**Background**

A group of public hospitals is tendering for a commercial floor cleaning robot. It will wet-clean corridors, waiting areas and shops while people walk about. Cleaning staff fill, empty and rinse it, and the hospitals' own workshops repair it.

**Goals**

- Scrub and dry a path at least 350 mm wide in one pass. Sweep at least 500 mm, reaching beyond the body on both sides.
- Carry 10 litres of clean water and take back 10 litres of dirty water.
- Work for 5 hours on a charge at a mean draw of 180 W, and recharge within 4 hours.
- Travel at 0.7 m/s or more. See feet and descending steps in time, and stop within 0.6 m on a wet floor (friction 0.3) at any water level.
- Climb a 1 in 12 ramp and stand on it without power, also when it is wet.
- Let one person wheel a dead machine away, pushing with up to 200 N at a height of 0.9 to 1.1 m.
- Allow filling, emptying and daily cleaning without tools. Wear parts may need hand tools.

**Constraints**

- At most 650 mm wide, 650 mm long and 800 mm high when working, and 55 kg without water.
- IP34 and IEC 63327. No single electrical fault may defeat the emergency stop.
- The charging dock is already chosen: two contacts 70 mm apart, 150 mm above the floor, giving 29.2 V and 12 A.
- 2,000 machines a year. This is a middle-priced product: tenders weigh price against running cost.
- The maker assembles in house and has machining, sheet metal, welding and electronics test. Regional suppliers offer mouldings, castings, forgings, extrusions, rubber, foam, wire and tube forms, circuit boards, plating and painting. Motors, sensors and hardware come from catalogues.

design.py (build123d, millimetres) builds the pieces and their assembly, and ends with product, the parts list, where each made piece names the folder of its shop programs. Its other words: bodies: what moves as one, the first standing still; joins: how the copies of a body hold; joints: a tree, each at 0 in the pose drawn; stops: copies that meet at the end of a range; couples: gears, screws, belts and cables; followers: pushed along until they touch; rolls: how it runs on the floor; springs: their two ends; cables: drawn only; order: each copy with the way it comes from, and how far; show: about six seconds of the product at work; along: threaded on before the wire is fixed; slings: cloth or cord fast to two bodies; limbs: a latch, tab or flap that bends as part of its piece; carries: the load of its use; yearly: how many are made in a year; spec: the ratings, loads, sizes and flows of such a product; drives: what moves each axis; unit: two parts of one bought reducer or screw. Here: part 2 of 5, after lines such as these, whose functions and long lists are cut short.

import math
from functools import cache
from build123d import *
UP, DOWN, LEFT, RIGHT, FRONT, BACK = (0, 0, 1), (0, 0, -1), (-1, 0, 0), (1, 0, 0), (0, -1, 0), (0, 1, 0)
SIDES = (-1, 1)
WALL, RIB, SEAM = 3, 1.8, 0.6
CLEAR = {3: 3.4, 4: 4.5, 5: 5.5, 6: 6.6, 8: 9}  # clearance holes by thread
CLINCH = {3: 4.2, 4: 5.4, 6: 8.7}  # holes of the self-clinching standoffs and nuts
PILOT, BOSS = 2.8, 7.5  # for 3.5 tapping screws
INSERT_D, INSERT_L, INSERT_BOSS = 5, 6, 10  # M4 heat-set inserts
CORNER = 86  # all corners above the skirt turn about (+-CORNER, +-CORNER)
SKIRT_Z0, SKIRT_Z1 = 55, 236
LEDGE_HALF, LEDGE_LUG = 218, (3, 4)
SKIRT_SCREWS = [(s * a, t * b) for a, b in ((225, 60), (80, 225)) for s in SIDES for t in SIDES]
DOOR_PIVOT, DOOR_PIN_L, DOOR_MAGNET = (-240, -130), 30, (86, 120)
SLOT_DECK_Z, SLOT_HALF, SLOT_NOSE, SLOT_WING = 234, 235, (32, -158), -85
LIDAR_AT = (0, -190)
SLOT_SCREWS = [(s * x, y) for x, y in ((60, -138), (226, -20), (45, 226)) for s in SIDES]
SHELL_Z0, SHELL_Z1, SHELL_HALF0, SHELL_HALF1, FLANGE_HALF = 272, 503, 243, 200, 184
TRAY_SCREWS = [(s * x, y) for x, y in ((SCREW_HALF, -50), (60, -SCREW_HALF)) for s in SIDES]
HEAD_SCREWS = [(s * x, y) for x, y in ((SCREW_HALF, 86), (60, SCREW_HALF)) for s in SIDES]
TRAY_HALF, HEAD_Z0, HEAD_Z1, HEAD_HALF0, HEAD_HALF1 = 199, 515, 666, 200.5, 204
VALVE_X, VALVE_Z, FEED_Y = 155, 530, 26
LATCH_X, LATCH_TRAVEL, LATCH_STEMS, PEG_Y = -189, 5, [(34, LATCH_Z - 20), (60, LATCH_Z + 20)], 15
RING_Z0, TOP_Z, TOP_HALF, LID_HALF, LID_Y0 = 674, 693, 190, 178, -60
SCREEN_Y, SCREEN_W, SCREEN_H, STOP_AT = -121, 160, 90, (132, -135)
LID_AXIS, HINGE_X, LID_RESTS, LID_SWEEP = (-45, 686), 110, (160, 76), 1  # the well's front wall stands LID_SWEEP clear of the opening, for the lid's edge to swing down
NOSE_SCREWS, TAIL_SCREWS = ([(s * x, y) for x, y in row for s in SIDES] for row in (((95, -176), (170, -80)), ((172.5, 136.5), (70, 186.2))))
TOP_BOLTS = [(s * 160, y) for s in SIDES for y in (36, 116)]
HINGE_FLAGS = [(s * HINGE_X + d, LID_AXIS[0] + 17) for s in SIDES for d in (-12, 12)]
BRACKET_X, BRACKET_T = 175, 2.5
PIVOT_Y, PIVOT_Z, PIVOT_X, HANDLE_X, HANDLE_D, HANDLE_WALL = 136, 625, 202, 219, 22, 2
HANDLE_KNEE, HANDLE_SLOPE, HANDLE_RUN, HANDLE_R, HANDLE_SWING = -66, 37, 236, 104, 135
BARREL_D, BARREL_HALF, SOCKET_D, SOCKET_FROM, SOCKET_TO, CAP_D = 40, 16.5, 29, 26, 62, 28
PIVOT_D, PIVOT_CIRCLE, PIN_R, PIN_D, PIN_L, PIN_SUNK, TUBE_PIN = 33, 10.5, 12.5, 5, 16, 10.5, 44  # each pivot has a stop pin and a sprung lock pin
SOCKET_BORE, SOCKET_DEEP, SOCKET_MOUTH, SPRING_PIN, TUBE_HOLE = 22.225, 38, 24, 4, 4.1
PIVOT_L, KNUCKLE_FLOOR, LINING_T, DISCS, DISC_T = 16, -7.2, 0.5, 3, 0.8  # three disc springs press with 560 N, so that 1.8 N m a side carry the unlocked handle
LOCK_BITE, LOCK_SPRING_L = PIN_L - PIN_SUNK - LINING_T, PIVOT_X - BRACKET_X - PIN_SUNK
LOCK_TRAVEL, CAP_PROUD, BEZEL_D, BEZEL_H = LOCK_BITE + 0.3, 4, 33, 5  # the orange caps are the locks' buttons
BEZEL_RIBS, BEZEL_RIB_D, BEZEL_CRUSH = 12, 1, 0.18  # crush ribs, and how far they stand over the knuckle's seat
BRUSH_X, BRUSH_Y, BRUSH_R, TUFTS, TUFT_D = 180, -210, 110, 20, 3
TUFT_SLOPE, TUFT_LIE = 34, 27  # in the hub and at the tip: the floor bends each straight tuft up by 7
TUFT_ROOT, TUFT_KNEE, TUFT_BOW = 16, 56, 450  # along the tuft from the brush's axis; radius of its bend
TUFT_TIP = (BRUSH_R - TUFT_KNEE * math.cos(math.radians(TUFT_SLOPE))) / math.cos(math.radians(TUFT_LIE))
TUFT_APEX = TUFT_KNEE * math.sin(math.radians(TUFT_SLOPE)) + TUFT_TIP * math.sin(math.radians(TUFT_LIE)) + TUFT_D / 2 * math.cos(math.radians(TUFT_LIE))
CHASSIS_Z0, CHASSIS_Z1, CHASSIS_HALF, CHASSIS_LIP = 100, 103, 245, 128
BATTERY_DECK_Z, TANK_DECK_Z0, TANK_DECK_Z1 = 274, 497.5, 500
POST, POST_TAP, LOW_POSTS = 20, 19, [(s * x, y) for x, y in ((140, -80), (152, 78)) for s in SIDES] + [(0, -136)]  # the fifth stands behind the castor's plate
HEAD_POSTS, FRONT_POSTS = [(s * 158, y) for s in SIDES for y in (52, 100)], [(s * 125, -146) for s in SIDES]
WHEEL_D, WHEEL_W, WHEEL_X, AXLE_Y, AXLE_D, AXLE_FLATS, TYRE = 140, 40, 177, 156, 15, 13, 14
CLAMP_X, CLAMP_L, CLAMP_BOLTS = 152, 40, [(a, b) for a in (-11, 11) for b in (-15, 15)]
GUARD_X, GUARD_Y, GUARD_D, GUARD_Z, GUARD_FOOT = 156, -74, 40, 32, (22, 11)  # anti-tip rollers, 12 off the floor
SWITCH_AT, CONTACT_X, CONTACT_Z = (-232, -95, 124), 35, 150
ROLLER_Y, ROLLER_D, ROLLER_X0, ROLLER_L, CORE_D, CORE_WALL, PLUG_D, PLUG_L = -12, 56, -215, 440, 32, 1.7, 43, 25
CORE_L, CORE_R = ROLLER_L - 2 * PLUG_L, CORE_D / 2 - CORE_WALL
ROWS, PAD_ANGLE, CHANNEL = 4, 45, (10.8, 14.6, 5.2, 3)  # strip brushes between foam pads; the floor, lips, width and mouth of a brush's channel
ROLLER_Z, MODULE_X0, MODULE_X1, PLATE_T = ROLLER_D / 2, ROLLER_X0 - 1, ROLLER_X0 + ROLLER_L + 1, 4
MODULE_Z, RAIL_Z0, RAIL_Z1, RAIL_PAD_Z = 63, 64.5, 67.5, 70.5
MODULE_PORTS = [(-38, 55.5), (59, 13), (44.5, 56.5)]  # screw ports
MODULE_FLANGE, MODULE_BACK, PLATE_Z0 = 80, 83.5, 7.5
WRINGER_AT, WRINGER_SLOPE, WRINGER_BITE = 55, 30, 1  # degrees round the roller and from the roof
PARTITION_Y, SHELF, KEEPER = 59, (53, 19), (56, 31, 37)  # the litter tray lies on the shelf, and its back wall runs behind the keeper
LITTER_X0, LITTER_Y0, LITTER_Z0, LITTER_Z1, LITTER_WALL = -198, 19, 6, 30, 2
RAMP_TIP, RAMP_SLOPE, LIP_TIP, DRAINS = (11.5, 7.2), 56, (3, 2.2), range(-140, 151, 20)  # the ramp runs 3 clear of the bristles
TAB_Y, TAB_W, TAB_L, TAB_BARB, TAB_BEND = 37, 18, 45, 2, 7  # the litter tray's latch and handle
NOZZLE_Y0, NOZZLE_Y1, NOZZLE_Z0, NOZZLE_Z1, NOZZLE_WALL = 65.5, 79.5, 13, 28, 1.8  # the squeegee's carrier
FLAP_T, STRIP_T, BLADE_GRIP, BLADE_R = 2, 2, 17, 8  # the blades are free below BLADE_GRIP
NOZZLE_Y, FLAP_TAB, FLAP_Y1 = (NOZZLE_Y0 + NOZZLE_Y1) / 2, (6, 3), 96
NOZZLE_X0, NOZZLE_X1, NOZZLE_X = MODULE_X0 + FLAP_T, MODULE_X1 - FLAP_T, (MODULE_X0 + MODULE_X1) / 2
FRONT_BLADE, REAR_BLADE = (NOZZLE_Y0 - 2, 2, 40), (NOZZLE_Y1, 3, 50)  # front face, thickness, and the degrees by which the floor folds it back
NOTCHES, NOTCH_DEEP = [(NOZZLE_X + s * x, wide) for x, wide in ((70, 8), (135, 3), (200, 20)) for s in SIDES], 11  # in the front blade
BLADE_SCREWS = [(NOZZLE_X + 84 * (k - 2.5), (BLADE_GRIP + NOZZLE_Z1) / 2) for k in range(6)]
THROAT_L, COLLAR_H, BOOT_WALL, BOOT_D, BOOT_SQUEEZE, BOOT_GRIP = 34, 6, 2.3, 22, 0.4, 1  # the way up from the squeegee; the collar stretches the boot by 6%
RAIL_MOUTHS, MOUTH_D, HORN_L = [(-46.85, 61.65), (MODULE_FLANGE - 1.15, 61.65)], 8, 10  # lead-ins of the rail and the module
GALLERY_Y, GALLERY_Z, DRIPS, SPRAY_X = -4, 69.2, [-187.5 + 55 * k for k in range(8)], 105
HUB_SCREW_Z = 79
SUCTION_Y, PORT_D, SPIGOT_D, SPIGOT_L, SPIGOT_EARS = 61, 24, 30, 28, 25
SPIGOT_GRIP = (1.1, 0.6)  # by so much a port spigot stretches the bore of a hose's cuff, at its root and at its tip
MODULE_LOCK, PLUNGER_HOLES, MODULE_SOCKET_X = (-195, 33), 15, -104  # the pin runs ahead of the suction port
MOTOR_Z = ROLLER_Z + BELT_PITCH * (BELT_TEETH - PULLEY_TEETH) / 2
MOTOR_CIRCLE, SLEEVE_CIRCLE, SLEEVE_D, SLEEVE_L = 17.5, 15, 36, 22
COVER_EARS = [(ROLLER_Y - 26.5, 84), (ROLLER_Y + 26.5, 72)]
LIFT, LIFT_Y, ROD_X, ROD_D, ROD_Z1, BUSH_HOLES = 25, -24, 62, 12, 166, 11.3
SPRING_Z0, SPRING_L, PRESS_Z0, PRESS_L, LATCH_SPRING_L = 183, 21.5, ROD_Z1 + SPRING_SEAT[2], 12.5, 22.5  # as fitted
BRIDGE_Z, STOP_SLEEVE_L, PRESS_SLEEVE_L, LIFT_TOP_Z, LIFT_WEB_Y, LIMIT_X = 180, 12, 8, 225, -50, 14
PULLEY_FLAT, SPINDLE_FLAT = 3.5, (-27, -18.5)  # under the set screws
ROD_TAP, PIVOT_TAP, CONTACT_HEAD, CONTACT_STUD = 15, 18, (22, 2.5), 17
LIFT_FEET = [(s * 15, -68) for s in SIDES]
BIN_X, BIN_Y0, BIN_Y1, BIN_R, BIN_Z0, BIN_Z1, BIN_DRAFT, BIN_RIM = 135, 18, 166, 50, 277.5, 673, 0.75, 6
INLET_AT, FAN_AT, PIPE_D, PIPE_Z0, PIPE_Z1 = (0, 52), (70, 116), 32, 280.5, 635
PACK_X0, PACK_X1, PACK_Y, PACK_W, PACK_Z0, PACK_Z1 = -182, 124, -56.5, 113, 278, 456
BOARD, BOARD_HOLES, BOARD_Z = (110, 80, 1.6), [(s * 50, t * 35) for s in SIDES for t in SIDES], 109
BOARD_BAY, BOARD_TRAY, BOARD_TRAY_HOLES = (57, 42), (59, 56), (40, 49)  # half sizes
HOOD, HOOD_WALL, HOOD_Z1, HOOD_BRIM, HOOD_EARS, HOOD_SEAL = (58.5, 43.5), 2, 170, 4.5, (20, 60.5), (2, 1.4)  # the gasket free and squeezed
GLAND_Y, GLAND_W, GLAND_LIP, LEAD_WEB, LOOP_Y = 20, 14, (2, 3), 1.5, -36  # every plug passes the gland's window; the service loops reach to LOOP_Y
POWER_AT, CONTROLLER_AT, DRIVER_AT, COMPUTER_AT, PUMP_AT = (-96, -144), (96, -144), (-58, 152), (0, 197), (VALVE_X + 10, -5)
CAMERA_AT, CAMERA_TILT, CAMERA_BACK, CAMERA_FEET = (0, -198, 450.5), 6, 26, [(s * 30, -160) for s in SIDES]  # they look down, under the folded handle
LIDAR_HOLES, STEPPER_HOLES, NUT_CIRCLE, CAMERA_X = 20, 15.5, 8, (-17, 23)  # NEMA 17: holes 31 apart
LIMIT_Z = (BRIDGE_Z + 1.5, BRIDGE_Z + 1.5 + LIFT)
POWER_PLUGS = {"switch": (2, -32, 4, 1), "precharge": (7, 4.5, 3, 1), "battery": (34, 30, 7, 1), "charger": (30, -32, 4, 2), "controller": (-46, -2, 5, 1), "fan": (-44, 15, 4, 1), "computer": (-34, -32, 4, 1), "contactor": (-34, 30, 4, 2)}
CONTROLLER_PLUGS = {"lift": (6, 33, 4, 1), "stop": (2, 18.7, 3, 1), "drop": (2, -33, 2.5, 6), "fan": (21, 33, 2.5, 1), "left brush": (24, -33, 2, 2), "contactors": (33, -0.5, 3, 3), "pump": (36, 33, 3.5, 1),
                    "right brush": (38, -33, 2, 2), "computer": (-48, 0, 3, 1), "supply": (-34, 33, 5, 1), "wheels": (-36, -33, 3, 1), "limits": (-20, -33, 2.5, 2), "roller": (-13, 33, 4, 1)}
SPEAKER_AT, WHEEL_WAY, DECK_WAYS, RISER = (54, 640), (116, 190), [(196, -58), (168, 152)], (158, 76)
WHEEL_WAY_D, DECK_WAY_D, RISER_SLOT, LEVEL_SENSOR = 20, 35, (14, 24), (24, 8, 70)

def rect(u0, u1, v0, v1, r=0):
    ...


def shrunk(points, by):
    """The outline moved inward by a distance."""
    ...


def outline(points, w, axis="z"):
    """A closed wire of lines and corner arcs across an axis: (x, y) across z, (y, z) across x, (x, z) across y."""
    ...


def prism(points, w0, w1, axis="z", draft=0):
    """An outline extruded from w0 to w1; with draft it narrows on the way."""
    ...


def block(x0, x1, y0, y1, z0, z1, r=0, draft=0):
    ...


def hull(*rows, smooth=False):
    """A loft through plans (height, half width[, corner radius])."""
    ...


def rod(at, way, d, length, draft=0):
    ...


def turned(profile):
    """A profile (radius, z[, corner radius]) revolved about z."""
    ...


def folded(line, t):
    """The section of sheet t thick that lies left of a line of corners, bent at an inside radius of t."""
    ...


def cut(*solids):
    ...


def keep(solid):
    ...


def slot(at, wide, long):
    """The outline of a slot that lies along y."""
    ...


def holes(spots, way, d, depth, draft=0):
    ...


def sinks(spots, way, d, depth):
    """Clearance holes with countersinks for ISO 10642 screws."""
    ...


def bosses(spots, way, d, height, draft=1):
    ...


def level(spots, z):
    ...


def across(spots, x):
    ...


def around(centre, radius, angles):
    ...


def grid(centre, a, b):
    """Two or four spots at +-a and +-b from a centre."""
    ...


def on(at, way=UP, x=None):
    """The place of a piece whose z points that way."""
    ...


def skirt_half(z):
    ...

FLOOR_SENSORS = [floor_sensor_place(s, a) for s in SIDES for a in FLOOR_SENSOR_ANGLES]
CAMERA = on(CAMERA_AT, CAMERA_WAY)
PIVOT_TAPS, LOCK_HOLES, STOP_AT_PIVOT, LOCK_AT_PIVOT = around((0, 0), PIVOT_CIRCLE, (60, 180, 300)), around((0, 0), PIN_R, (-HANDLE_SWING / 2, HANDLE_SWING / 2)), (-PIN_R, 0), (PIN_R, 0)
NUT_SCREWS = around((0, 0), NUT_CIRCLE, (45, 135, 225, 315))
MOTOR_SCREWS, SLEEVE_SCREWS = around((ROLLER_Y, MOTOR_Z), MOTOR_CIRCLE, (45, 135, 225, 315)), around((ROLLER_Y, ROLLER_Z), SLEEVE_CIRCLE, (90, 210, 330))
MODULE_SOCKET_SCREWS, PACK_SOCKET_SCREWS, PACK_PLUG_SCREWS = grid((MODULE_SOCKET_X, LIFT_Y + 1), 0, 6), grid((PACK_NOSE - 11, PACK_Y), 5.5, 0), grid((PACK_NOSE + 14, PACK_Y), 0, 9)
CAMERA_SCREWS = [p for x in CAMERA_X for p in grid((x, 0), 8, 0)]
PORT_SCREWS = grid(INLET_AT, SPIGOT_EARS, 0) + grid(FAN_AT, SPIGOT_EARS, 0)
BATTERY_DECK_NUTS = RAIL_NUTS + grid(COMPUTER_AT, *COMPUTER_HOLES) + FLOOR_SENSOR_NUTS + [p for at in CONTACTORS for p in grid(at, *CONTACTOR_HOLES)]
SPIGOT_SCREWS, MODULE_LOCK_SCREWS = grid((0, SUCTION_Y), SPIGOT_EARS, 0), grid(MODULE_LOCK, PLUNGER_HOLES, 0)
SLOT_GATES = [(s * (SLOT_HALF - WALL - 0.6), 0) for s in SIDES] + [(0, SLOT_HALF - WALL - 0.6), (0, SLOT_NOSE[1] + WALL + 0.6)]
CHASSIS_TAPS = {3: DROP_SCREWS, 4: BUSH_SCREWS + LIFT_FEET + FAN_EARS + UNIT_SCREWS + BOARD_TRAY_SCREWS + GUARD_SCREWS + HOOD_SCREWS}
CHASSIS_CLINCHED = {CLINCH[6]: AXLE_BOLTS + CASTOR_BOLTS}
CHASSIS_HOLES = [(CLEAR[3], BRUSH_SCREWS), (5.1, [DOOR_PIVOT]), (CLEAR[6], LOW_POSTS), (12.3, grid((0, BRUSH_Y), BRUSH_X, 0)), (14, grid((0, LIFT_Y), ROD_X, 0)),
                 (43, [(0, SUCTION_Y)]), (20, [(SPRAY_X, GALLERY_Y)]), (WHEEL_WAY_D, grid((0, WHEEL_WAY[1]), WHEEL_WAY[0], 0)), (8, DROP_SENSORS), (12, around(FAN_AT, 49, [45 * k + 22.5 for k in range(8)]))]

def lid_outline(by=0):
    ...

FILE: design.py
def make_top_cover():
    under, floor = TOP_Z - WALL, HEAD_Z1 + WALL
    opening = [(x, y - (y < 0), r) for x, y, r in lid_outline(-SEAM)]
    well = [(x, y - LID_SWEEP * (y < 0), r) for x, y, r in opening]
    with BuildPart() as cover:
        add(hull((under, TOP_HALF), (TOP_Z, TOP_HALF)))
        add(prism(shrunk(well, -1.9), under, floor, draft=0.6))  # wall round the lid's well
        cut(prism(well, under, floor, draft=-0.6), prism(opening, under, TOP_Z))
        for spots, seat in ((NOSE_SCREWS, floor + WALL), (TAIL_SCREWS, floor)):
            bosses(level(spots, under), DOWN, BOSS, under - seat, 0.6)
            holes(level(spots, seat), UP, PILOT + 0.1, under + 0.6 - seat, 0.5)
        cut(block(-SCREEN_W / 2, SCREEN_W / 2, SCREEN_Y - SCREEN_H / 2, SCREEN_Y + SCREEN_H / 2, under, TOP_Z, 2))
        holes([(*STOP_AT, under)], UP, 16.2, WALL)
    return cover.part


def make_lid():
    under = TOP_Z - WALL
    with BuildPart() as lid:
        add(prism(lid_outline(), under, TOP_Z))
        cut(block(-48, 48, LID_HALF - 10, LID_HALF + 10, under, TOP_Z, 6))  # finger notch
        add([block(-134, 134, y - RIB / 2, y + RIB / 2, under, under - 5, draft=1) for y in (-10, 60, 130)])  # ribs
        add([block(x - RIB / 2, x + RIB / 2, -10, 130, under, under - 4.5, draft=1) for x in (-120, -45, 45, 120)])
        add([block(x - RIB / 2, x + RIB / 2, LID_AXIS[0] + 10, -10, under, under - 4.5, draft=1) for s in SIDES for x in (s * HINGE_X - 19, s * HINGE_X + 19)])
        bosses(level(HINGE_FLAGS, under), DOWN, BOSS, 8)
        holes(level(HINGE_FLAGS, under - 8), UP, PILOT, 8.8)
    return lid.part


def bin_outline(by=0):
    return shrunk([(-BIN_X, BIN_Y0, 22), (BIN_X, BIN_Y0, 22), (BIN_X, BIN_Y1, BIN_R), (-BIN_X, BIN_Y1, BIN_R)], by)


# ---- Handle

def make_handle():
    slope = Vector(0, -math.cos(math.radians(HANDLE_SLOPE)), -math.sin(math.radians(HANDLE_SLOPE)))
    leg = lambda x: [Vector(x, PIVOT_Y - SOCKET_FROM, PIVOT_Z), Vector(x, HANDLE_KNEE, PIVOT_Z), Vector(x, HANDLE_KNEE, PIVOT_Z) + slope * HANDLE_RUN]
    with BuildPart() as handle:
        with BuildLine() as path:
            FilletPolyline(*leg(-HANDLE_X), *leg(HANDLE_X)[::-1], radius=HANDLE_R)
        with BuildSketch(Plane(leg(-HANDLE_X)[0], z_dir=FRONT)):
            Circle(HANDLE_D / 2)
            Circle(HANDLE_D / 2 - HANDLE_WALL, mode=Mode.SUBTRACT)
        sweep(path=path.line)
        holes([(s * HANDLE_X, PIVOT_Y - TUBE_PIN, PIVOT_Z - HANDLE_D) for s in SIDES], UP, TUBE_HOLE, 2 * HANDLE_D)
    return handle.part


def make_knuckle(drilled=True):
    """Turns about z; the tube's socket points along x."""
    r, h = BARREL_D / 2, BARREL_HALF
    with BuildPart() as knuckle:
        add(turned([(0, -h), (r - 0.3, -h, 1), (r, 0), (r - 0.3, h, 2), (0, h)]))
        with BuildSketch(Plane.YZ.offset(8)):
            Circle(SOCKET_D / 2)
        extrude(amount=SOCKET_TO - 8)
        fillet(knuckle.edges().group_by(Axis.X)[-1], 1.5)
        add(block(-r, 1 - r, -2, 2, 0, 2.9))  # gate pad
        cut(turned([(0, h), (BEZEL_D / 2, h), (BEZEL_D / 2 - 0.05, h - BEZEL_H), (BEZEL_D / 2 - 0.4, h - BEZEL_H), (BEZEL_D / 2 - 0.85, KNUCKLE_FLOOR, 0.4), (0, KNUCKLE_FLOOR)]))
        for z, deep, middle, span in ((-h, LOCK_BITE + 1, 180, HANDLE_SWING), (KNUCKLE_FLOOR, -6, 0, 60)):  # the stop pin's track, and a coring between the lock's holes
            with BuildSketch(Plane.XY.offset(z)):
                with BuildLine() as track:
                    CenterArc((0, 0), PIN_R, middle - span / 2, span)
                SlotArc(track.edge(), PIN_D + 0.4)
            extrude(amount=deep, taper=1.5, mode=Mode.SUBTRACT)
        holes([(SOCKET_TO, 0, 0)], LEFT, HANDLE_D - 0.6, SOCKET_TO - r + 1.2, 1.5)
        if drilled:
            holes([(0, 0, -h)], UP, 12, 2 * h)
            holes(level(LOCK_HOLES, -h), UP, PIN_D + 0.2, h)  # the lock pin finds one with the handle folded and the other with it raised
            holes([(SOCKET_TO, 0, 0)], LEFT, SOCKET_BORE, SOCKET_DEEP - 0.5)
            holes([(SOCKET_TO, 0, 0)], LEFT, HANDLE_D, SOCKET_DEEP)
            holes([(SOCKET_TO - SOCKET_DEEP, 0, 0)], LEFT, HANDLE_D, 3, 59)
            holes([(SOCKET_TO, 0, 0)], LEFT, SOCKET_MOUTH, 1.2, 45)
            holes([(TUBE_PIN, -r, 0)], BACK, SPRING_PIN, 2 * r)
    return knuckle.part


def make_pivot_cap():
    r, flange, roof, foot = CAP_D / 2, BEZEL_D / 2 - 1, CAP_PROUD - 2.5, -BEZEL_H - 2
    screw_head = PIVOT_X + PIVOT_L + 7 - HANDLE_X - BARREL_HALF
    shoulder = [(r + 0.7, -BEZEL_H), (r + 0.8, -BEZEL_H - 0.6), (flange - 0.05, -BEZEL_H - 0.6)]  # bears on the bezel inside its gate mark
    with BuildPart() as cap:  # pressed, one of its pegs pushes the lock pin out of the knuckle
        add(turned([(0, CAP_PROUD), (r - 1.2, CAP_PROUD, 2), (r - 0.05, 0), (r + 0.05, -BEZEL_H), *shoulder, (flange, foot), (r - 2, foot), (r - 2.2, roof), (0, roof)]))
        add(turned([(4, roof), (6, roof), (5.9, screw_head + LOCK_TRAVEL), (4.1, screw_head + LOCK_TRAVEL)]))  # stops on the screw's head
        add([Rot(0, 0, s * HANDLE_SWING / 2) * block(PIN_R - 2.6, r - 1, -2.6, 2.6, roof, foot, 0.5, 1) for s in SIDES])
        bosses(level(LOCK_HOLES, foot), DOWN, PIN_D - 0.5, foot + 2 * BARREL_HALF - LOCK_BITE, 0.8)
    return cap.part


def make_cap_bezel():
    r, bore, lead = BEZEL_D / 2, CAP_D / 2 + 0.4, 1.5
    with BuildPart() as bezel:  # keeps the button in the knuckle; its bore closes a little as it is pressed in
        add(turned([(bore + 0.06, 0), (r + 0.03, 0), (r - 0.02, 0.6 - BEZEL_H), (r - 0.3, -BEZEL_H), (bore, -BEZEL_H)]))
        rib = turned([(0, 0), (BEZEL_RIB_D / 2, 0), (BEZEL_RIB_D / 2 - 0.04, lead - BEZEL_H), (0.2, 0.7 - BEZEL_H), (0, 0.7 - BEZEL_H)])
        with PolarLocations(r + BEZEL_CRUSH - BEZEL_RIB_D / 2, BEZEL_RIBS):
            add(rib)
    return bezel.part


def make_lock_spring():
    return make_tube(4.6, 3.6, LOCK_SPRING_L)


# ---- Side brushes

def tuft_place(k):
    return Pos(0, 0, TUFT_APEX) * Rot(0, 0, (k + 0.5) * 360 / TUFTS) * Rot(0, 90 + TUFT_SLOPE, 0) * Pos(0, 0, TUFT_ROOT)


def make_brush_hub(drilled=True):
    with BuildPart() as hub:
        add(turned([(0, 91), (5.9, 91), (6.1, 72, 3), (20.5, 60), (20.7, 56), (16.2, 48), (14.8, 48), (14.4, 60.5), (2.8, 70.5), (0, 70.5)]))
        cut(rod((0, 0, 91), DOWN, 6.24, 9, 0.52) - block(-4, 4, 2.54, 5, 82, 91, draft=0.52))  # takes the motor's D shaft
        holes([(0, 0, 66)], UP, 6.6, HUB_SCREW_Z - 66, 1)
        holes([(0, 0, HUB_SCREW_Z)], UP, CLEAR[3], 3)
        if drilled:
            cut(*[tuft_place(k) * rod((0, 0, -1), UP, TUFT_D - 0.05, 12) for k in range(TUFTS)])
    return hub.part


def make_tuft():
    knee, bend = Vector(0, 0, TUFT_KNEE - TUFT_ROOT), math.radians(TUFT_SLOPE - TUFT_LIE)
    with BuildPart() as tuft:  # straight when free, drawn as the floor bends it
        with BuildLine() as path:
            FilletPolyline((0, 0, 0), knee, knee + Vector(-math.sin(bend), 0, math.cos(bend)) * TUFT_TIP, radius=TUFT_BOW)
        with BuildSketch():
            Circle(TUFT_D / 2)
        sweep(path=path.line)
    return tuft.part



def make_chassis():
    h, t, (px, py), (sx, sy, sz) = CHASSIS_HALF, CHASSIS_Z1 - CHASSIS_Z0, DOOR_PIVOT, SWITCH_AT
    bay, door_stop, r = WHEEL_X - 5, py - (skirt_half(CHASSIS_Z1) - WALL + px), 83
    plan = [(-h, -h, r), (h, -h, r), (h, 50, 5), (bay, 50, 5), (bay, h, 8), (-bay, h, 8), (-bay, 13, 5), (-92, 13, 5), (-92, -37, 5), (-bay, -37, 3), (-bay, -46, 3), (-h, -46, 5),
            (-h, door_stop, 5), (px + 29, door_stop, 3), (px + 29, -160, 3), (-h, -160, 1.5)]
    with BuildPart() as chassis:
        add(prism(plan, CHASSIS_Z0, CHASSIS_Z1))
        for turn in (0, 180):  # front and rear lips back the skirt against knocks
            cut(Rot(0, 0, turn) * block(-143, 143, -h - 5, -h + 9, CHASSIS_Z0, CHASSIS_Z1))
            add(Rot(0, 0, turn) * prism(folded([(-h, CHASSIS_LIP), (-h, CHASSIS_Z0), (-h + 12, CHASSIS_Z0)], t), -140, 140, "x"))
        cut(block(-h - 5, sx + 9, sy - 23, sy + 23, CHASSIS_Z0, CHASSIS_Z1))
        add(prism(folded([(sx, sz + 16), (sx, CHASSIS_Z0), (sx + 12, CHASSIS_Z0)], t), sy - 20, sy + 20, "y"))  # tab for the main switch
        cut(prism(rect(sy - 9.6, sy + 9.6, sz - 6.5, sz + 6.5), sx, sx + t, "x"))
        cut(*[block(x - BOARD_BAY[0], x + BOARD_BAY[0], y - BOARD_BAY[1], y + BOARD_BAY[1], CHASSIS_Z0, CHASSIS_Z1, 3) for x, y in (POWER_AT, CONTROLLER_AT)])  # the boards drop out here
        for d, spots in [*CHASSIS_HOLES, *CHASSIS_TAPS.items(), *CHASSIS_CLINCHED.items()]:
            holes(level(spots, CHASSIS_Z0), UP, d, t)
    return chassis.part


def make_board_tray():
    with BuildPart() as tray:
        with BuildSketch():
            RectangleRounded(2 * BOARD_TRAY[0], 2 * BOARD_TRAY[1], 5)
            for d, spots in ((CLINCH[3], BOARD_HOLES), (CLEAR[4], grid((0, 0), *BOARD_TRAY_HOLES))):
                with Locations(*spots):
                    Circle(d / 2, mode=Mode.SUBTRACT)
        extrude(amount=3)
    return tray.part


def gland_row(plugs):
    """Each lead's place along the gland and its diameter, and the length of the window."""
    row, x = {}, 0
    for name, (_, _, d, count) in plugs.items():
        for k in range(count):
            row[name, k], x = (x + d / 2, d), x + d + LEAD_WEB
    return {lead: (at - (x - LEAD_WEB) / 2, d) for lead, (at, d) in row.items()}, math.ceil(x) + 3


def hood_outline(out):
    a, b = HOOD
    return rect(-a - out, a + out, -b - out, b + out, 4 + out)


def hood_body(out):
    body = prism(hood_outline(out), HOOD_SEAL[1], HOOD_Z1 - CHASSIS_Z1 - HOOD_WALL + out, draft=1)
    return body.fillet(2 + out, body.edges().group_by(Axis.Z)[-1])


def make_hood(plugs):
    (x, y), z, top, half = HOOD_EARS, HOOD_SEAL[1], HOOD_Z1 - CHASSIS_Z1, gland_row(plugs)[1] / 2
    with BuildPart() as hood:  # it stays on the chassis: the finished leads come down through its window, and the board is plugged from below
        add(hood_body(HOOD_WALL))
        add(prism(hood_outline(HOOD_BRIM), z, z + HOOD_WALL))
        add([block(s * x - 6, s * x + 6, -y - 6, y + 6, z, z + HOOD_WALL, 5) for s in SIDES])
        bosses(level(grid((0, 0), x, y), z), DOWN, 9, z)  # they limit the gasket's squeeze
        cut(hood_body(0))
        cut(block(-half, half, GLAND_Y - GLAND_W / 2, GLAND_Y + GLAND_W / 2, top, top - HOOD_WALL, 2))
        holes(level(grid((0, 0), x, y), 0), UP, CLEAR[4], z + HOOD_WALL)
    return hood.part


def make_power_hood():
    return make_hood(POWER_PLUGS)


def make_controller_hood():
    return make_hood(CONTROLLER_PLUGS)


def make_hood_gasket():
    with BuildPart() as gasket:
        add(prism(hood_outline(HOOD_BRIM), 0, HOOD_SEAL[0]))
        cut(prism(hood_outline(0), 0, HOOD_SEAL[0]))
    return gasket.part


def make_gland(plugs):
    (row, length), (out, thick), z = gland_row(plugs), GLAND_LIP, HOOD_WALL / 2
    neck = lambda by: [(-length / 2 - by, 0), (length / 2 + by, 0), (length / 2 + by, GLAND_W / 2 + by, 2 + by), (-length / 2 - by, GLAND_W / 2 + by, 2 + by)]
    with BuildPart() as gland:  # one half: two of them, face to face, close round the leads and are pushed into the window
        add(prism(neck(0.04), -z, z))
        add([prism(neck(out), s * z, s * (z + thick)) for s in SIDES])
        for x, d in row.values():
            holes([(x, 0, -z - thick)], UP, d, 2 * (z + thick))
    return gland.part


def make_power_gland():
    return make_gland(POWER_PLUGS)


def make_controller_gland():
    return make_gland(CONTROLLER_PLUGS)


def make_guard_leg():
    foot, waist = GUARD_Z - 11, 19
    with BuildPart() as leg:  # its roller catches the robot if it leans over
        add(prism(folded([(GUARD_FOOT[0] + 8, CHASSIS_Z0), (0, CHASSIS_Z0), (0, foot)], 3), -waist, waist, "y"))
        keep(prism([(-waist, CHASSIS_Z0), (-waist, 85, 10), (-10, foot, 7), (10, foot, 7), (waist, 85, 10), (waist, CHASSIS_Z0)], 0, 40, "x"))
        holes(level(grid((GUARD_FOOT[0], 0), 0, GUARD_FOOT[1]), CHASSIS_Z0), DOWN, CLEAR[4], 3)
        holes([(0, 0, GUARD_Z)], RIGHT, 6.1, 3)
    return leg.part


def make_post(length):
    with BuildPart() as post:
        with BuildSketch():
            RectangleRounded(POST, POST, 2)
        extrude(amount=length)
        holes([(0, 0, 0)], UP, 6, POST_TAP)
        holes([(0, 0, length)], DOWN, 6, POST_TAP)
    return post.part


def make_low_post():
    return make_post(SLOT_DECK_Z - CHASSIS_Z1)


def make_high_post():
    return make_post(TANK_DECK_Z0 - BATTERY_DECK_Z)


def make_tube(outer, inner, length):
    with BuildPart() as tube:
        with BuildSketch():
            Circle(outer / 2)
            Circle(inner / 2, mode=Mode.SUBTRACT)
        extrude(amount=length)
    return tube.part


def make_deck(half, z0, z1, drilled, openings, windows=()):
    with BuildPart() as deck:
        with BuildSketch(Plane.XY.offset(z0)):
            RectangleRounded(2 * half, 2 * half, half - CORNER)
            for d, spots in drilled:
                with Locations(*spots):
                    Circle(d / 2, mode=Mode.SUBTRACT)
        extrude(amount=z1 - z0)
        cut(*[prism(points, z0, z1) for points in openings], *windows)
    return deck.part


def make_slot_deck():
    drilled = [(3.9, SKIRT_SCREWS + SLOT_SCREWS), (CLEAR[6], LOW_POSTS), (40, [LIDAR_AT]), (CLEAR[3], grid(LIDAR_AT, LIDAR_HOLES, LIDAR_HOLES)), (14, [(VALVE_X, FEED_Y)]), (DECK_WAY_D, DECK_WAYS),
               (7, around((0, 0), LEDGE_HALF + LEDGE_LUG[0] / 2, range(0, 360, 90))), (4.5, [tuple(Vector(at) + Vector(at).normalized())[:2] for at in SLOT_GATES])]
    return make_deck(242.8, SLOT_DECK_Z, SKIRT_Z1, drilled, [rect(-115, 115, -62, 175, 20)])


def make_battery_deck():
    drilled = [(CLEAR[6], LOW_POSTS + HEAD_POSTS + FRONT_POSTS), (PORT_D, [INLET_AT, FAN_AT]), (14, [(VALVE_X, FEED_Y)]), (DECK_WAY_D, DECK_WAYS), (CLEAR[4], PACK_PLUG_SCREWS + PORT_SCREWS), (CLINCH[4], BATTERY_DECK_NUTS)]
    return make_deck(239, SHELL_Z0, BATTERY_DECK_Z, drilled, [rect(-115, 100, PACK_Y - 25, PACK_Y + 25, 12)], [place * block(-9.5, 9.5, -4, 14.5, -5, 0, 0.5) for place in FLOOR_SENSORS])


def make_tank_deck():
    drilled = [(CLEAR[6], HEAD_POSTS + FRONT_POSTS), (16, [(VALVE_X, FEED_Y)]), (CLEAR[4], CAMERA_FEET), (4, TRAY_SCREWS + HEAD_SCREWS)]
    return make_deck(196, TANK_DECK_Z0, TANK_DECK_Z1, drilled, [bin_outline(1.2), rect(-105, 105, -98, -32, 12), *[slot(at, *RISER_SLOT) for at in grid((0, RISER[1]), RISER[0], 0)]])


def pivot_place(side):
    """The pivot block, turned to the middle of the handle's swing."""
    return on((side * BRACKET_X, PIVOT_Y, PIVOT_Z), (side, 0, 0), FRONT) * Rot(0, 0, -side * HANDLE_SWING / 2)


def make_right_bracket():
    x, t, z0, z1 = BRACKET_X, BRACKET_T, TANK_DECK_Z1, HEAD_Z1
    side = [(42, z0), (112, z0), (112, 560, 10), (154, 602, 10), (154, 645, 8), (126, 650, 3), (126, z1), (27, z1), (27, 528, 4), (42, 528, 3)]
    with BuildPart() as bracket:
        add(prism(folded([(x - 29, z0), (x, z0), (x, z1), (x - 29, z1)], t), 20, 160, "y"))
        keep(prism(side, x - 30, x, "x"))
        cut(prism(rect(74, 100, 535, 625, 10), x - t, x, "x"))  # the harness passes here
        holes([(pivot_place(1) * Pos(p)).position for p in PIVOT_TAPS], LEFT, CLEAR[6], t)
        holes(across(LATCH_STEMS, x), LEFT, 7.2, t)
        holes(level(HEAD_POSTS[2:], z0), UP, CLEAR[6], t)
        cut(prism(slot(RISER, *RISER_SLOT), z0, z0 + t))
        holes(level(HEAD_POSTS[2:], z1), DOWN, 12, t)  # for the driver
        holes(level(TOP_BOLTS[2:], z1), DOWN, 4, t)
    return bracket.part


def make_left_bracket():
    with BuildPart() as bracket:
        add(make_right_bracket())
        mirror(about=Plane.YZ, mode=Mode.REPLACE)
    return bracket.part


def make_pivot_block():
    r, length = PIVOT_D / 2, PIVOT_X - BRACKET_X
    with BuildPart() as pivot:
        add(turned([(0, 0), (r - 0.5, 0), (r, 0.5), (r, length - 0.5), (r - 0.5, length), (0, length)]))
        holes([(0, 0, length)], DOWN, 8, PIVOT_TAP)
        holes(level(PIVOT_TAPS, 0), UP, 6, 13)
        holes([(*STOP_AT_PIVOT, length)], DOWN, PIN_D - 0.03, PIN_SUNK)
        holes([(*LOCK_AT_PIVOT, length)], DOWN, PIN_D + 0.1, length)  # the lock's spring stands on the bracket
    return pivot.part


def make_axle_clamp():
    h, w, deep = CHASSIS_Z0 - WHEEL_D / 2, AXLE_D / 2 + 0.1, AXLE_FLATS / 2
    with BuildPart() as clamp:  # two of these squeeze the axle's flats
        add(prism([(-22, 0.3, 1), (-w, 0.3, 0.5), (-w, deep, 1), (w, deep, 1), (w, 0.3, 0.5), (22, 0.3, 1), (22, h, 1), (-22, h, 1)], -CLAMP_L / 2, CLAMP_L / 2, "x"))
        holes(level(CLAMP_BOLTS, 0), UP, CLEAR[6], h)
    return clamp.part


def camera_line():
    low = (CAMERA * Pos(0, -10, -CAMERA_BACK)).position
    return [(CAMERA_FEET[0][1] + 9, TANK_DECK_Z0), (low.Y - (TANK_DECK_Z0 - low.Z) * math.tan(math.radians(CAMERA_TILT)), TANK_DECK_Z0), (low.Y, low.Z)]


def make_camera_bracket():
    with BuildPart() as bracket:
        add(prism(folded(camera_line(), 2), -42, 42, "x"))
        cut(*[CAMERA * rod((x, y, -CAMERA_BACK), DOWN, CLEAR[3], 2) for x, y in CAMERA_SCREWS])
        holes(level(CAMERA_FEET, TANK_DECK_Z0), DOWN, 4, 2)
    return bracket.part


def make_charging_contact():
    r, h, stud = CONTACT_HEAD[0] / 2, CONTACT_HEAD[1], CONTACT_STUD
    with BuildPart() as contact:
        add(turned([(0, h), (r - 1, h), (r, h - 1), (r, 0), (2.35, 0), (2.35, -2), (3, -2), (3, 0.7 - stud), (2.3, -stud), (0, -stud)]))
    return contact.part

# ---- Lift

def make_lift_bracket():
    with BuildPart() as bracket:
        add(prism(folded([(LIFT_FEET[0][1] - 7, CHASSIS_Z1), (LIFT_WEB_Y, CHASSIS_Z1), (LIFT_WEB_Y, LIFT_TOP_Z - 3), (LIFT_Y + 23, LIFT_TOP_Z - 3)], 3), -24, 24, "x"))
        holes(level(LIFT_FEET, CHASSIS_Z1), UP, CLEAR[4], 3)
        holes([(0, LIFT_Y, LIFT_TOP_Z)], DOWN, 22.3, 3)  # NEMA 17 pilot
        holes(level(grid((0, LIFT_Y), STEPPER_HOLES, STEPPER_HOLES), LIFT_TOP_Z), DOWN, CLEAR[3], 3)
        holes([(LIMIT_X, LIFT_WEB_Y, z) for z in LIMIT_Z], FRONT, CLEAR[3], 3)
    return bracket.part


def make_lift_bridge():
    with BuildPart() as bridge:
        with BuildSketch():
            RectangleRounded(2 * ROD_X + 24, 28, 6)
            Circle(5.2, mode=Mode.SUBTRACT)
            with GridLocations(2 * ROD_X, 0, 2, 1):
                Circle(4.15, mode=Mode.SUBTRACT)
            with Locations(*NUT_SCREWS):
                Circle(1.5, mode=Mode.SUBTRACT)
        extrude(amount=3)
    return bridge.part


def make_guide_rod():
    r, length = ROD_D / 2, ROD_Z1 - RAIL_PAD_Z
    with BuildPart() as guide:
        add(turned([(0, 0), (r - 0.5, 0), (r, 0.5), (r, length - 0.5), (r - 0.5, length), (0, length)]))
        holes([(0, 0, 0)], UP, 6, ROD_TAP)
        holes([(0, 0, length)], DOWN, 6, ROD_TAP)
    return guide.part


def make_lift_spring():
    return make_tube(16, 14, SPRING_L)


def make_press_spring():
    return make_tube(16, 13.8, PRESS_L)


def make_module_rail():
    a, b, lip, g, rib = -51.5, MODULE_BACK, MODULE_Z - 3, GALLERY_Y, MODULE_Z + 0.3
    section = [(a, lip - 3, 1), (a + 6.5, lip - 3, 0.5), (a + 6.5, lip, 0.5), (a + 3, lip), (a + 3, rib), (a + 7, rib, 0.5), (a + 7, RAIL_Z0), (b - 5.8, RAIL_Z0), (b - 5.8, rib, 0.5), (b - 3, rib),
               (b - 3, lip), (b - 6.5, lip, 0.5), (b - 6.5, lip - 3, 0.5), (b, lip - 3, 1), (b, RAIL_Z1, 1), (g + 6, RAIL_Z1, 1), (g + 6, 74, 2), (g - 6, 74, 2), (g - 6, RAIL_PAD_Z, 0.5), (LIFT_Y - 12, RAIL_PAD_Z, 1), (LIFT_Y - 12, RAIL_Z1, 1), (a, RAIL_Z1, 1)]
    with BuildPart() as rail:  # the module slides in its lips; its bore is the water bar
        add(prism(section, MODULE_X0, MODULE_X1, "x"))
        holes([(MODULE_X0, g, GALLERY_Z)], RIGHT, 5, MODULE_X1 - MODULE_X0)
        holes([(MODULE_X0, g, GALLERY_Z)], RIGHT, 6, 8)
        holes([(MODULE_X1, g, GALLERY_Z)], LEFT, 6, 8)
        holes([(x, g, RAIL_Z0) for x in DRIPS], UP, 1.5, GALLERY_Z - RAIL_Z0)
        holes([(SPRAY_X, g, 74)], DOWN, 5, 74 - GALLERY_Z)
        holes([(0, SUCTION_Y, RAIL_Z0)], UP, PORT_D, 3)
        sinks(level(SPIGOT_SCREWS + MODULE_LOCK_SCREWS, RAIL_Z0), UP, 4, 3)
        holes([(*MODULE_LOCK, RAIL_Z0)], UP, 6.5, 3)
        sinks(level(grid((0, LIFT_Y), ROD_X, 0), RAIL_Z0), UP, 6, 6)
        sinks(level(MODULE_SOCKET_SCREWS, RAIL_Z0), UP, 4, 6)
        holes(across(RAIL_MOUTHS, MODULE_X0), RIGHT, MOUTH_D, 2.5, 45)
    return rail.part


# ---- Cleaning module

def housing_section():
    z, (shelf, seat), (keeper, low, high), back, face = MODULE_Z - 3, SHELF, KEEPER, PARTITION_Y, FRONT_BLADE[0]
    (foot_y, foot_z), (port_y, port_z) = MODULE_PORTS[1:]
    nose = Vector(around((ROLLER_Y, ROLLER_Z), ROLLER_D / 2 + 1.5 - WRINGER_BITE, [WRINGER_AT])[0])
    along, aside = map(Vector, around((0, 0), 1.5, (WRINGER_SLOPE, WRINGER_SLOPE + 90)))
    upper, lower = nose - along + aside, nose - along - aside
    to_roof = lambda p: (p.X + (z - p.Y) / math.tan(math.radians(WRINGER_SLOPE)), z)
    wringer = [(*to_roof(upper), 0.8), (upper.X, upper.Y, 1.4), (lower.X, lower.Y, 1.4), (*to_roof(lower), 6)]
    partition = [(port_y - 4, z, 1), (port_y - 4, port_z - 4, 3), (port_y + 4, port_z - 4, 1), (keeper - 2.4, 45.5, 2), (keeper - 2.4, low, 0.8), (keeper, low, 0.8), (keeper, high, 0.6), (back, high, 0.6),
                 (back, seat, 0.4), (shelf, seat, 0.5), (shelf, seat - 2.5, 0.5), (foot_y - 4, seat - 2.5, 0.5), (foot_y - 4, foot_z - 4, 3), (face, foot_z - 4, 3), (face, NOZZLE_Z1, 1),
                 (back + 3, NOZZLE_Z1 + 1.5, 1), (back + 3, high + 2, 3), (port_y + 2.3, z, 0.5)]
    return [(-44.5, 26, 0.9), (-42.5, 26, 0.9), (-42.5, 46, 4), (-28, z, 4), *wringer, *partition, (MODULE_FLANGE, z, 0.5), (MODULE_FLANGE, MODULE_Z, 0.5), (-48, MODULE_Z, 0.5), (-48, z, 0.5), (-44.5, z, 0.4)]


def make_module_housing():
    with BuildPart() as housing:  # the wringer strips the roller and turns what it throws into the litter tray; the squeegee is screwed to the back of the partition
        add(prism(housing_section(), MODULE_X0, MODULE_X1, "x"))
        holes(blade_spots(PARTITION_Y), BACK, 3, FRONT_BLADE[0] - PARTITION_Y)
        holes(across(MODULE_PORTS, MODULE_X0), RIGHT, 4, 10)
        holes(across(MODULE_PORTS[:2], MODULE_X1), LEFT, 3, 10)
        holes([(x, GALLERY_Y, MODULE_Z) for x in DRIPS], DOWN, 6, 3)
        holes([(0, SUCTION_Y, MODULE_Z)], DOWN, BOOT_D, 3.5)
        holes([(*MODULE_LOCK, MODULE_Z)], DOWN, 6.2, 3)
    return housing.part


def on_ramp(up, out):
    """A point (y, z), measured from the ramp's tip up its slope and out from its face."""
    return around(around(RAMP_TIP, up, [RAMP_SLOPE])[0], out, [RAMP_SLOPE + 90])[0]


def ramp_at(y, out=0):
    """Where the ramp's face, or a line beside it, reaches y."""
    y0, z0 = on_ramp(0, out)
    return y, z0 + (y - y0) * math.tan(math.radians(RAMP_SLOPE))


def make_litter_tray():
    x0, x1, front, z0, z1, t = LITTER_X0, MODULE_X1, LITTER_Y0, LITTER_Z0, LITTER_Z1, LITTER_WALL
    (shelf, seat), (keeper, _, high), back, barb = SHELF, KEEPER, PARTITION_Y - 0.4, MODULE_X0 + 0.3
    section = [RAMP_TIP, (*ramp_at(front), 4), (front + 0.15, z1), (back, z1), (back - 0.15, seat, 0.5), (shelf - 0.25, seat, 0.4), (shelf - 0.4, z0, 3), (front + 0.9, z0, 3), (*ramp_at(front + 0.7, -t), 0.5), on_ramp(0, -t)]
    with BuildPart() as tray:  # 0.3 litres: the bristles throw litter up its ramp, and water runs out through its floor to the squeegee
        add(prism(section, x0, x1, "x"))
        keep(block(x0, x1, 0, MODULE_BACK, z1, 0, draft=0.6))
        add(block(x0, x1, keeper + 0.25, back, z1, high - 0.4, draft=0.6))
        for y1, floor in ((shelf - t - 0.1, z0 + t), (keeper + 0.25, seat + t)):
            room = block(x0 + t, x1 - t, front + t + 0.2, y1, z1, floor, 2, 1)
            cut(room.fillet(1, room.edges().group_by(Axis.Z)[0]))
        cut(*[prism(slot((x, (front + shelf) / 2), 2, 22), z0, z0 + t) for x in DRAINS])
        add(prism([(x0 - TAB_L, TAB_Y - TAB_W / 2, 4), (x0 + 1, TAB_Y - TAB_W / 2), (x0 + 1, TAB_Y + TAB_W / 2), (x0 - TAB_L, TAB_Y + TAB_W / 2, 4)], z1, z1 - t))
        add(block(x0 - TAB_L + 1, x0 - TAB_L + 3, TAB_Y - 5, TAB_Y + 5, z1 - t, z1 - t - 4, draft=1))  # a finger presses the tab down and pulls on this
        add(prism([(barb, z1), (barb, z1 + TAB_BARB), (barb + 1, z1 + TAB_BARB), (barb + 7, z1)], TAB_Y - 6, TAB_Y + 6, "y"))  # catches behind the drive plate
    return tray.part


def make_litter_lip():
    t, (y, z) = LITTER_WALL, LIP_TIP
    jaws = [on_ramp(*p) for p in ((-1.5, 1.1), (4, 1.1), (5, -0.1), (0, -0.1), (0, 0.1 - t), (5, 0.1 - t), (5, -t - 1.1), (-1.5, -t - 1.1), (-1.5, -0.6))]
    with BuildPart() as lip:  # its jaws grip the ramp's edge, and its flap gives way at a joint in the floor
        add(prism([(y, z), *jaws, (y + 0.6, z - 1)], LITTER_X0 + 0.5, MODULE_X1 - 0.5, "x"))
    return lip.part


def blade_spots(y):
    return [(x, y, z) for x, z in BLADE_SCREWS]


def blade_lip(blade):
    """The straight length of a blade from its bend to the floor."""
    _, t, fold = blade
    return (BLADE_GRIP - (BLADE_R + t) * math.sin(math.radians(fold))) / math.cos(math.radians(fold))


def make_blade(blade, notches=()):
    """A flat strip, drawn as the floor folds it. Free, the front blade reaches 3 below the floor and the rear one 4.4, so both follow it; they press with 12 N together."""
    y, t, fold = blade
    knee, way = math.tan(math.radians(fold / 2)), Vector(0, math.sin(math.radians(fold)), -math.cos(math.radians(fold)))
    tip = on(Vector(0, y, BLADE_GRIP - (BLADE_R + t) * knee) + way * ((BLADE_R + t) * knee + blade_lip(blade)), (0, -way.Z, way.Y))
    edge = [tuple((tip * Pos(0, 0, v)).position)[1:] for v in (0, t)]
    with BuildPart() as strip:
        add(prism([(y, NOZZLE_Z1), (y, BLADE_GRIP - (BLADE_R + t) * knee, BLADE_R + t), *edge, (y + t, BLADE_GRIP - BLADE_R * knee, BLADE_R), (y + t, NOZZLE_Z1)], NOZZLE_X0, NOZZLE_X1, "x"))
        holes(blade_spots(y), BACK, CLEAR[3], t)
        for x, wide in notches:
            cut(tip * block(x - wide / 2, x + wide / 2, -NOTCH_DEEP, NOTCH_DEEP, -1, t + 1, 1))
    return strip.part


def make_front_blade():
    return make_blade(FRONT_BLADE, NOTCHES)


def make_rear_blade():
    return make_blade(REAR_BLADE)


def make_blade_strip():
    y = sum(REAR_BLADE[:2])
    with BuildPart() as strip:
        add(prism(rect(NOZZLE_X0 + 0.5, NOZZLE_X1 - 0.5, BLADE_GRIP, NOZZLE_Z1, 1), y, y + STRIP_T, "y"))
        holes(blade_spots(y), BACK, CLEAR[3], STRIP_T)
    return strip.part


def flap_tab(by=0):
    wide, high = FLAP_TAB
    return rect(NOZZLE_Y - wide / 2 + by, NOZZLE_Y + wide / 2 - by, NOZZLE_Z1 - high + by, NOZZLE_Z1 - by, 2.5 * by)


def collar_outline(by=0):
    half = THROAT_L / 2 + NOZZLE_WALL
    return shrunk(rect(-half, half, NOZZLE_Y0, NOZZLE_Y1, 6), by)


def make_squeegee_carrier(drilled=True):
    """The roof of the suction channel between the blades. At 9 l/s the air enters the notches at 16 m/s, runs along the channel (200 mm2) at 14 to 21, and rises in the throat at 27."""
    plan, floor, y = rect(NOZZLE_X0, NOZZLE_X1, NOZZLE_Y0, NOZZLE_Y1), NOZZLE_Z0 + NOZZLE_WALL, NOZZLE_Y
    ribs, half = [x + math.copysign(4, x) for x, _ in BLADE_SCREWS[1:-1]], THROAT_L / 2 + NOZZLE_WALL + 0.2
    with BuildPart() as carrier:
        add(prism(plan, NOZZLE_Z1, NOZZLE_Z0, draft=0.6))
        fillet(carrier.edges().group_by(Axis.Z)[0].filter_by(Axis.X), 3)
        gutter = prism(shrunk(plan, NOZZLE_WALL), NOZZLE_Z1, floor, draft=0.6)
        cut(gutter.fillet(1.2, gutter.edges().group_by(Axis.Z)[0].filter_by(Axis.X)))
        add([block(x - 0.8, x + 0.8, NOZZLE_Y0 + 1, NOZZLE_Y1 - 1, floor, NOZZLE_Z1, draft=0.6) for x in ribs])  # bear the screws' squeeze
        add(block(-half, half, NOZZLE_Y0 + 1, NOZZLE_Y1 - 1, floor, NOZZLE_Z1, draft=0.6))
        add([prism(flap_tab(), x - s * 0.5, x + s * (FLAP_T - 0.2), "x") for s, x in zip(SIDES, (NOZZLE_X0, NOZZLE_X1))])  # the end flaps are pushed onto these
        add(prism(collar_outline(0.1), NOZZLE_Z1, NOZZLE_Z1 + COLLAR_H, draft=0.6))
        cut(prism(collar_outline(NOZZLE_WALL - 0.2), NOZZLE_Z1 + COLLAR_H, NOZZLE_Z0, draft=0.6))
        holes([(x - math.copysign(8, x), y, NOZZLE_Z0) for x, _ in BLADE_SCREWS], UP, 2.5, NOZZLE_WALL)  # the suction drains each bay
        if drilled:
            holes(blade_spots(NOZZLE_Y0), BACK, 4, NOZZLE_Y1 - NOZZLE_Y0)
    return carrier.part


def boot_body(out):
    half = THROAT_L / 2 + NOZZLE_WALL
    mouth = rect(-half - 0.5, half + 0.5, SUCTION_Y - BOOT_D / 2, SUCTION_Y + BOOT_D / 2, 6.5)
    rows = [(collar_outline(BOOT_GRIP), NOZZLE_Z1), (collar_outline(BOOT_GRIP), NOZZLE_Z1 + COLLAR_H + 4), (mouth, MODULE_Z - 3 + BOOT_SQUEEZE)]
    return Solid.make_loft([outline(shrunk(points, -out), z) for points, z in rows], ruled=True)


def make_squeegee_boot():
    with BuildPart() as boot:  # pushed over the carrier's collar; its rim seals under the housing's roof
        add(boot_body(BOOT_WALL))
        cut(boot_body(0))
    return boot.part


def make_end_flap():
    front, back, top, foot = FRONT_BLADE[0] + 0.3, sum(REAR_BLADE[:2]) + STRIP_T, NOZZLE_Z1 + 4, MODULE_PORTS[1][1] - 4.5
    with BuildPart() as flap:  # closes an end of the squeegee; the module's end plate holds it on its tab
        add(prism([(PARTITION_Y, 0, 0.5), (FLAP_Y1, 0, 1), (FLAP_Y1, 5, 2), (back, BLADE_GRIP, 2), (back, top, 1), (front, top, 1), (front, foot, 1), (PARTITION_Y, 5, 1)], 0, FLAP_T, "x"))
        cut(prism(flap_tab(0.2), 0, FLAP_T, "x"))
    return flap.part


def make_drive_plate():
    x, top, (shelf, seat), (keeper, _, high), front, brim = MODULE_X0, MOTOR_Z + 24, SHELF, KEEPER, LITTER_Y0 - 1.5, LITTER_Z1 + 0.5
    notch = [(RAMP_TIP[0] - 3, PLATE_Z0, 2), (*ramp_at(front, 2.5), 4), (front, brim, 1), (keeper - 1, brim, 0.5), (keeper - 1, high + 0.5, 0.5), (PARTITION_Y + 0.5, high + 0.5, 0.5),
             (PARTITION_Y + 0.5, seat - 0.4, 0.5), (shelf + 0.2, seat - 0.4, 1), (shelf + 0.2, PLATE_Z0, 3)]
    with BuildPart() as plate:  # the litter tray draws out through its notch, under the skirt
        add(prism([(-44.5, PLATE_Z0, 6), *notch, (MODULE_BACK, PLATE_Z0, 3), (MODULE_BACK, MODULE_Z, 3), (20, MODULE_Z, 4), (20, top, 10), (-44.5, top, 10)], x, x - PLATE_T, "x"))
        holes(across(MODULE_PORTS, x), LEFT, CLEAR[4], PLATE_T)
        holes([(x, ROLLER_Y, ROLLER_Z)], LEFT, 19, PLATE_T)
        holes(across(SLEEVE_SCREWS, x), LEFT, CLEAR[3], PLATE_T)
        for (y, z), d in [((ROLLER_Y, MOTOR_Z), 22.3)] + [(p, CLEAR[4]) for p in MOTOR_SCREWS]:  # slots, to tighten the belt
            cut(prism(rect(y - d / 2, y + d / 2, z - d / 2 - 1, z + d / 2 + 0.5, d / 2), x, x - PLATE_T, "x"))
        holes(across(COVER_EARS, x), LEFT, 4, PLATE_T)
    return plate.part


def cover_outline(by=0):
    a, b, z0, z1 = ROLLER_Y - 21.4, ROLLER_Y + 21.4, ROLLER_Z - 20.8, MOTOR_Z + 21.4
    return shrunk([(a, z0, 20), (b, z0, 20), (b, z1, 8), (a, z1, 8)], by)


def make_belt_cover():
    x = MODULE_X0 - PLATE_T
    with BuildPart() as cover:
        add(prism(cover_outline(), x, x - 24.4, "x", 1))
        add([prism(rect(min(y, ROLLER_Y) - 5.5, max(y, ROLLER_Y) + 5.5, z - 5.5, z + 5.5, 5), x, x - 2.5, "x") for y, z in COVER_EARS])
        room = prism(cover_outline(2.2), x, x - 22.2, "x", 1)
        cut(room.fillet(0.8, room.edges().group_by(Axis.X)[0]))
        holes(across(COVER_EARS, x), LEFT, CLEAR[4], 3)
    return cover.part


def horn(root, tip):
    return Solid.make_loft([outline(rect(*root), MODULE_X1 + WALL, "x"), outline(rect(*tip), MODULE_X1 + WALL + HORN_L, "x")], ruled=True)


def make_end_cap():
    x, axis, top, lip, back = MODULE_X1, (ROLLER_Y, ROLLER_Z), MODULE_Z, MODULE_Z - 3, MODULE_FLANGE
    with BuildPart() as cap:
        add(prism([(-44.5, PLATE_Z0, 6), (MODULE_BACK, PLATE_Z0, 3), (MODULE_BACK, 56, 2), (back - 3.5, 56, 1), (back - 3.5, lip), (back, lip), (back, top), (-48, top), (-48, lip), (-44.5, lip)], x, x + WALL, "x"))
        bosses([(x, *axis)], LEFT, 12.2, 2)
        bosses([(x + WALL, *axis)], RIGHT, 13.5, 11)
        add([prism(rect(y, y + RIB, 12, 44), x + WALL, x + 7, "x", 1) for y in (-30, 6, 42, 72)] + [prism(rect(-30, 73, ROLLER_Z - 0.9, ROLLER_Z + 0.9), x + WALL, x + 6.5, "x", 1)])
        add([horn((-48, -42.4, lip, top), (-44.2, -42.6, lip + 0.9, top - 0.9)), horn((back - 4.5, back, lip, top), (back - 4.4, back - 3, lip + 0.9, top - 0.9))])  # they find the rail
        add([horn((y - 1.5, y + 1.5, 55, top), (y - 1.4, y + 1.4, 55.2, 57.5)) for y in (MODULE_LOCK[1], SUCTION_Y)])  # ramps that lift the lock's pin and the gasket
        holes([(x - 2, *axis)], RIGHT, 7.97, 12)
        holes(across(MODULE_PORTS[:2], x), RIGHT, CLEAR[3], WALL)
    return cap.part


SLEEVE_PROFILE = [(11.4, 0), (SLEEVE_D / 2 - 0.5, 0), (SLEEVE_D / 2, 0.5), (SLEEVE_D / 2, SLEEVE_L - 1), (SLEEVE_D / 2 - 1, SLEEVE_L), (9, SLEEVE_L), (9, 14), (11, 14), (11, 0.4)]
SPINDLE_PROFILE = [(0, -38), (3.5, -38), (4, -37.5), (4, 0), (4.7, 0), (5, 0.3), (5, 23), (3, 26), (0, 26)]
SPINDLE_X, DOG_AT = MODULE_X0 + 14, 14


def make_bearing_sleeve():
    with BuildPart() as sleeve:  # two 608 bearings and a lip seal, inside the roller's end
        add(turned(SLEEVE_PROFILE))
        holes([(y - ROLLER_Y, z - ROLLER_Z, 0) for y, z in SLEEVE_SCREWS], UP, 3, 8)
    return sleeve.part


def make_spindle():
    with BuildPart() as spindle:
        add(turned(SPINDLE_PROFILE))
        holes([(-6, 0, DOG_AT)], RIGHT, 2.98, 12)
        cut(block(PULLEY_FLAT, 5, -5, 5, *SPINDLE_FLAT))
        holes([(0, 0, SPINDLE_PROFILE[0][1])], UP, 2.54, 2.15, 30)  # centre hole
    return spindle.part


def make_roller_core():
    floor, lips, wide, mouth = CHANNEL
    with BuildPart() as core:
        with BuildSketch(Plane.YZ) as profile:
            Circle(CORE_D / 2)
            Circle(CORE_R, mode=Mode.SUBTRACT)
            with PolarLocations((floor - 1.5 + lips) / 2, ROWS, 180 / ROWS):
                Rectangle(lips - floor + 1.5, wide + 3)
            fillet([corner for corner in profile.vertices() if Vector(corner).length < CORE_D / 2 - 1], 1)
            with PolarLocations((floor + lips) / 2, ROWS, 180 / ROWS):
                RectangleRounded(lips - floor, wide, 0.4, mode=Mode.SUBTRACT)
            with PolarLocations(CORE_D / 2, ROWS, 180 / ROWS):
                Rectangle(CORE_D - 2 * lips + 1, mouth, mode=Mode.SUBTRACT)
        extrude(amount=CORE_L)
    return core.part


def make_roller_pad():
    with BuildPart() as pad:
        with BuildSketch(Plane.YZ):
            Circle(ROLLER_D / 2)
            Circle(CORE_D / 2, mode=Mode.SUBTRACT)
            Polygon((0, 0), *around((0, 0), ROLLER_D, (-PAD_ANGLE / 2, PAD_ANGLE / 2)), align=None, mode=Mode.INTERSECT)
        extrude(amount=CORE_L)
    return pad.part


def make_roller_sleeve():
    return make_tube(ROLLER_D, PLUG_D, PLUG_L)


def plug_blank(hub):
    """A bell with a hollow cross on its back, which is pressed into the core and keyed between its channels."""
    r, seat, z = PLUG_D / 2, CORE_R + 0.03, PLUG_L
    add(turned([(r - 1.8, 0), (r + 0.2, 0), (r - 0.05, z, 1), (0, z), (0, z - 2.5), (r - 2.1, z - 2.5, 1)]))
    spigot = turned([(0, z), (seat, z), (seat, z + 7.5), (seat - 1, z + 9.5), (0, z + 9.5)])
    add([Rot(0, 0, a) * block(-r, r, -4, 4, z, z + 9.5, draft=0.6) & spigot for a in (0, 90)])
    add(turned(hub))
    cut(*[Rot(0, 0, a) * block(-10.6, 10.6, -1.75, 1.75, z - 2.5, z + 7, 0.5, 0.6) for a in (0, 90)])


def make_drive_plug():
    with BuildPart() as plug:  # either of its slots takes the spindle's cross pin
        plug_blank([(0, PLUG_L), (7.7, PLUG_L), (7.5, PLUG_L + 18, 1), (0, PLUG_L + 18)])
        holes([(0, 0, PLUG_L - 2.5)], UP, 10.45, 18, 0.55)
    return plug.part


def make_idler_plug():
    floor = PLUG_L - 2.5
    with BuildPart() as plug:  # its hub is the seat of a 608 bearing
        plug_blank([(11.5, 0), (13.3, 0), (13.55, floor), (10.8, floor), (10.98, 8), (10.98, 0.6)])
        add([Rot(0, 0, a) * block(9.3, 12, -1, 1, floor, 8, draft=0.6) for a in range(45, 360, 90)])  # the bearing stops on these
    return plug.part


# ---- Air and water

def make_port_spigot():
    root, tip = ((SPIGOT_D + grip) / 2 for grip in SPIGOT_GRIP)
    with BuildPart() as spigot:
        add(prism([(-SPIGOT_EARS - 6, -6, 5), (0, -19.5, 18), (SPIGOT_EARS + 6, -6, 5), (SPIGOT_EARS + 6, 6, 5), (0, 19.5, 18), (-SPIGOT_EARS - 6, 6, 5)], 0, WALL))
        add(turned([(0, WALL), (root, WALL), (tip, SPIGOT_L - 2), (tip - 1, SPIGOT_L), (0, SPIGOT_L)]))
        bosses(level(grid((0, 0), SPIGOT_EARS, 0), WALL), UP, INSERT_BOSS, INSERT_L + 1 - WALL)
        holes([(0, 0, 0)], UP, PORT_D + 0.6, SPIGOT_L, 0.6)
        holes(level(grid((0, 0), SPIGOT_EARS, 0), 0), UP, INSERT_D + 0.04, INSERT_L + 1, 0.55)
    return spigot.part


def make_port_gasket():
    return make_tube(34, PORT_D, 5)


def make_module_gasket():
    return make_tube(32, PORT_D, 2)


def fan_notch():
    return [(-6, CHASSIS_Z1), (6, CHASSIS_Z1), (5.5, CHASSIS_Z1 + 9, 3), (-5.5, CHASSIS_Z1 + 9, 3)]
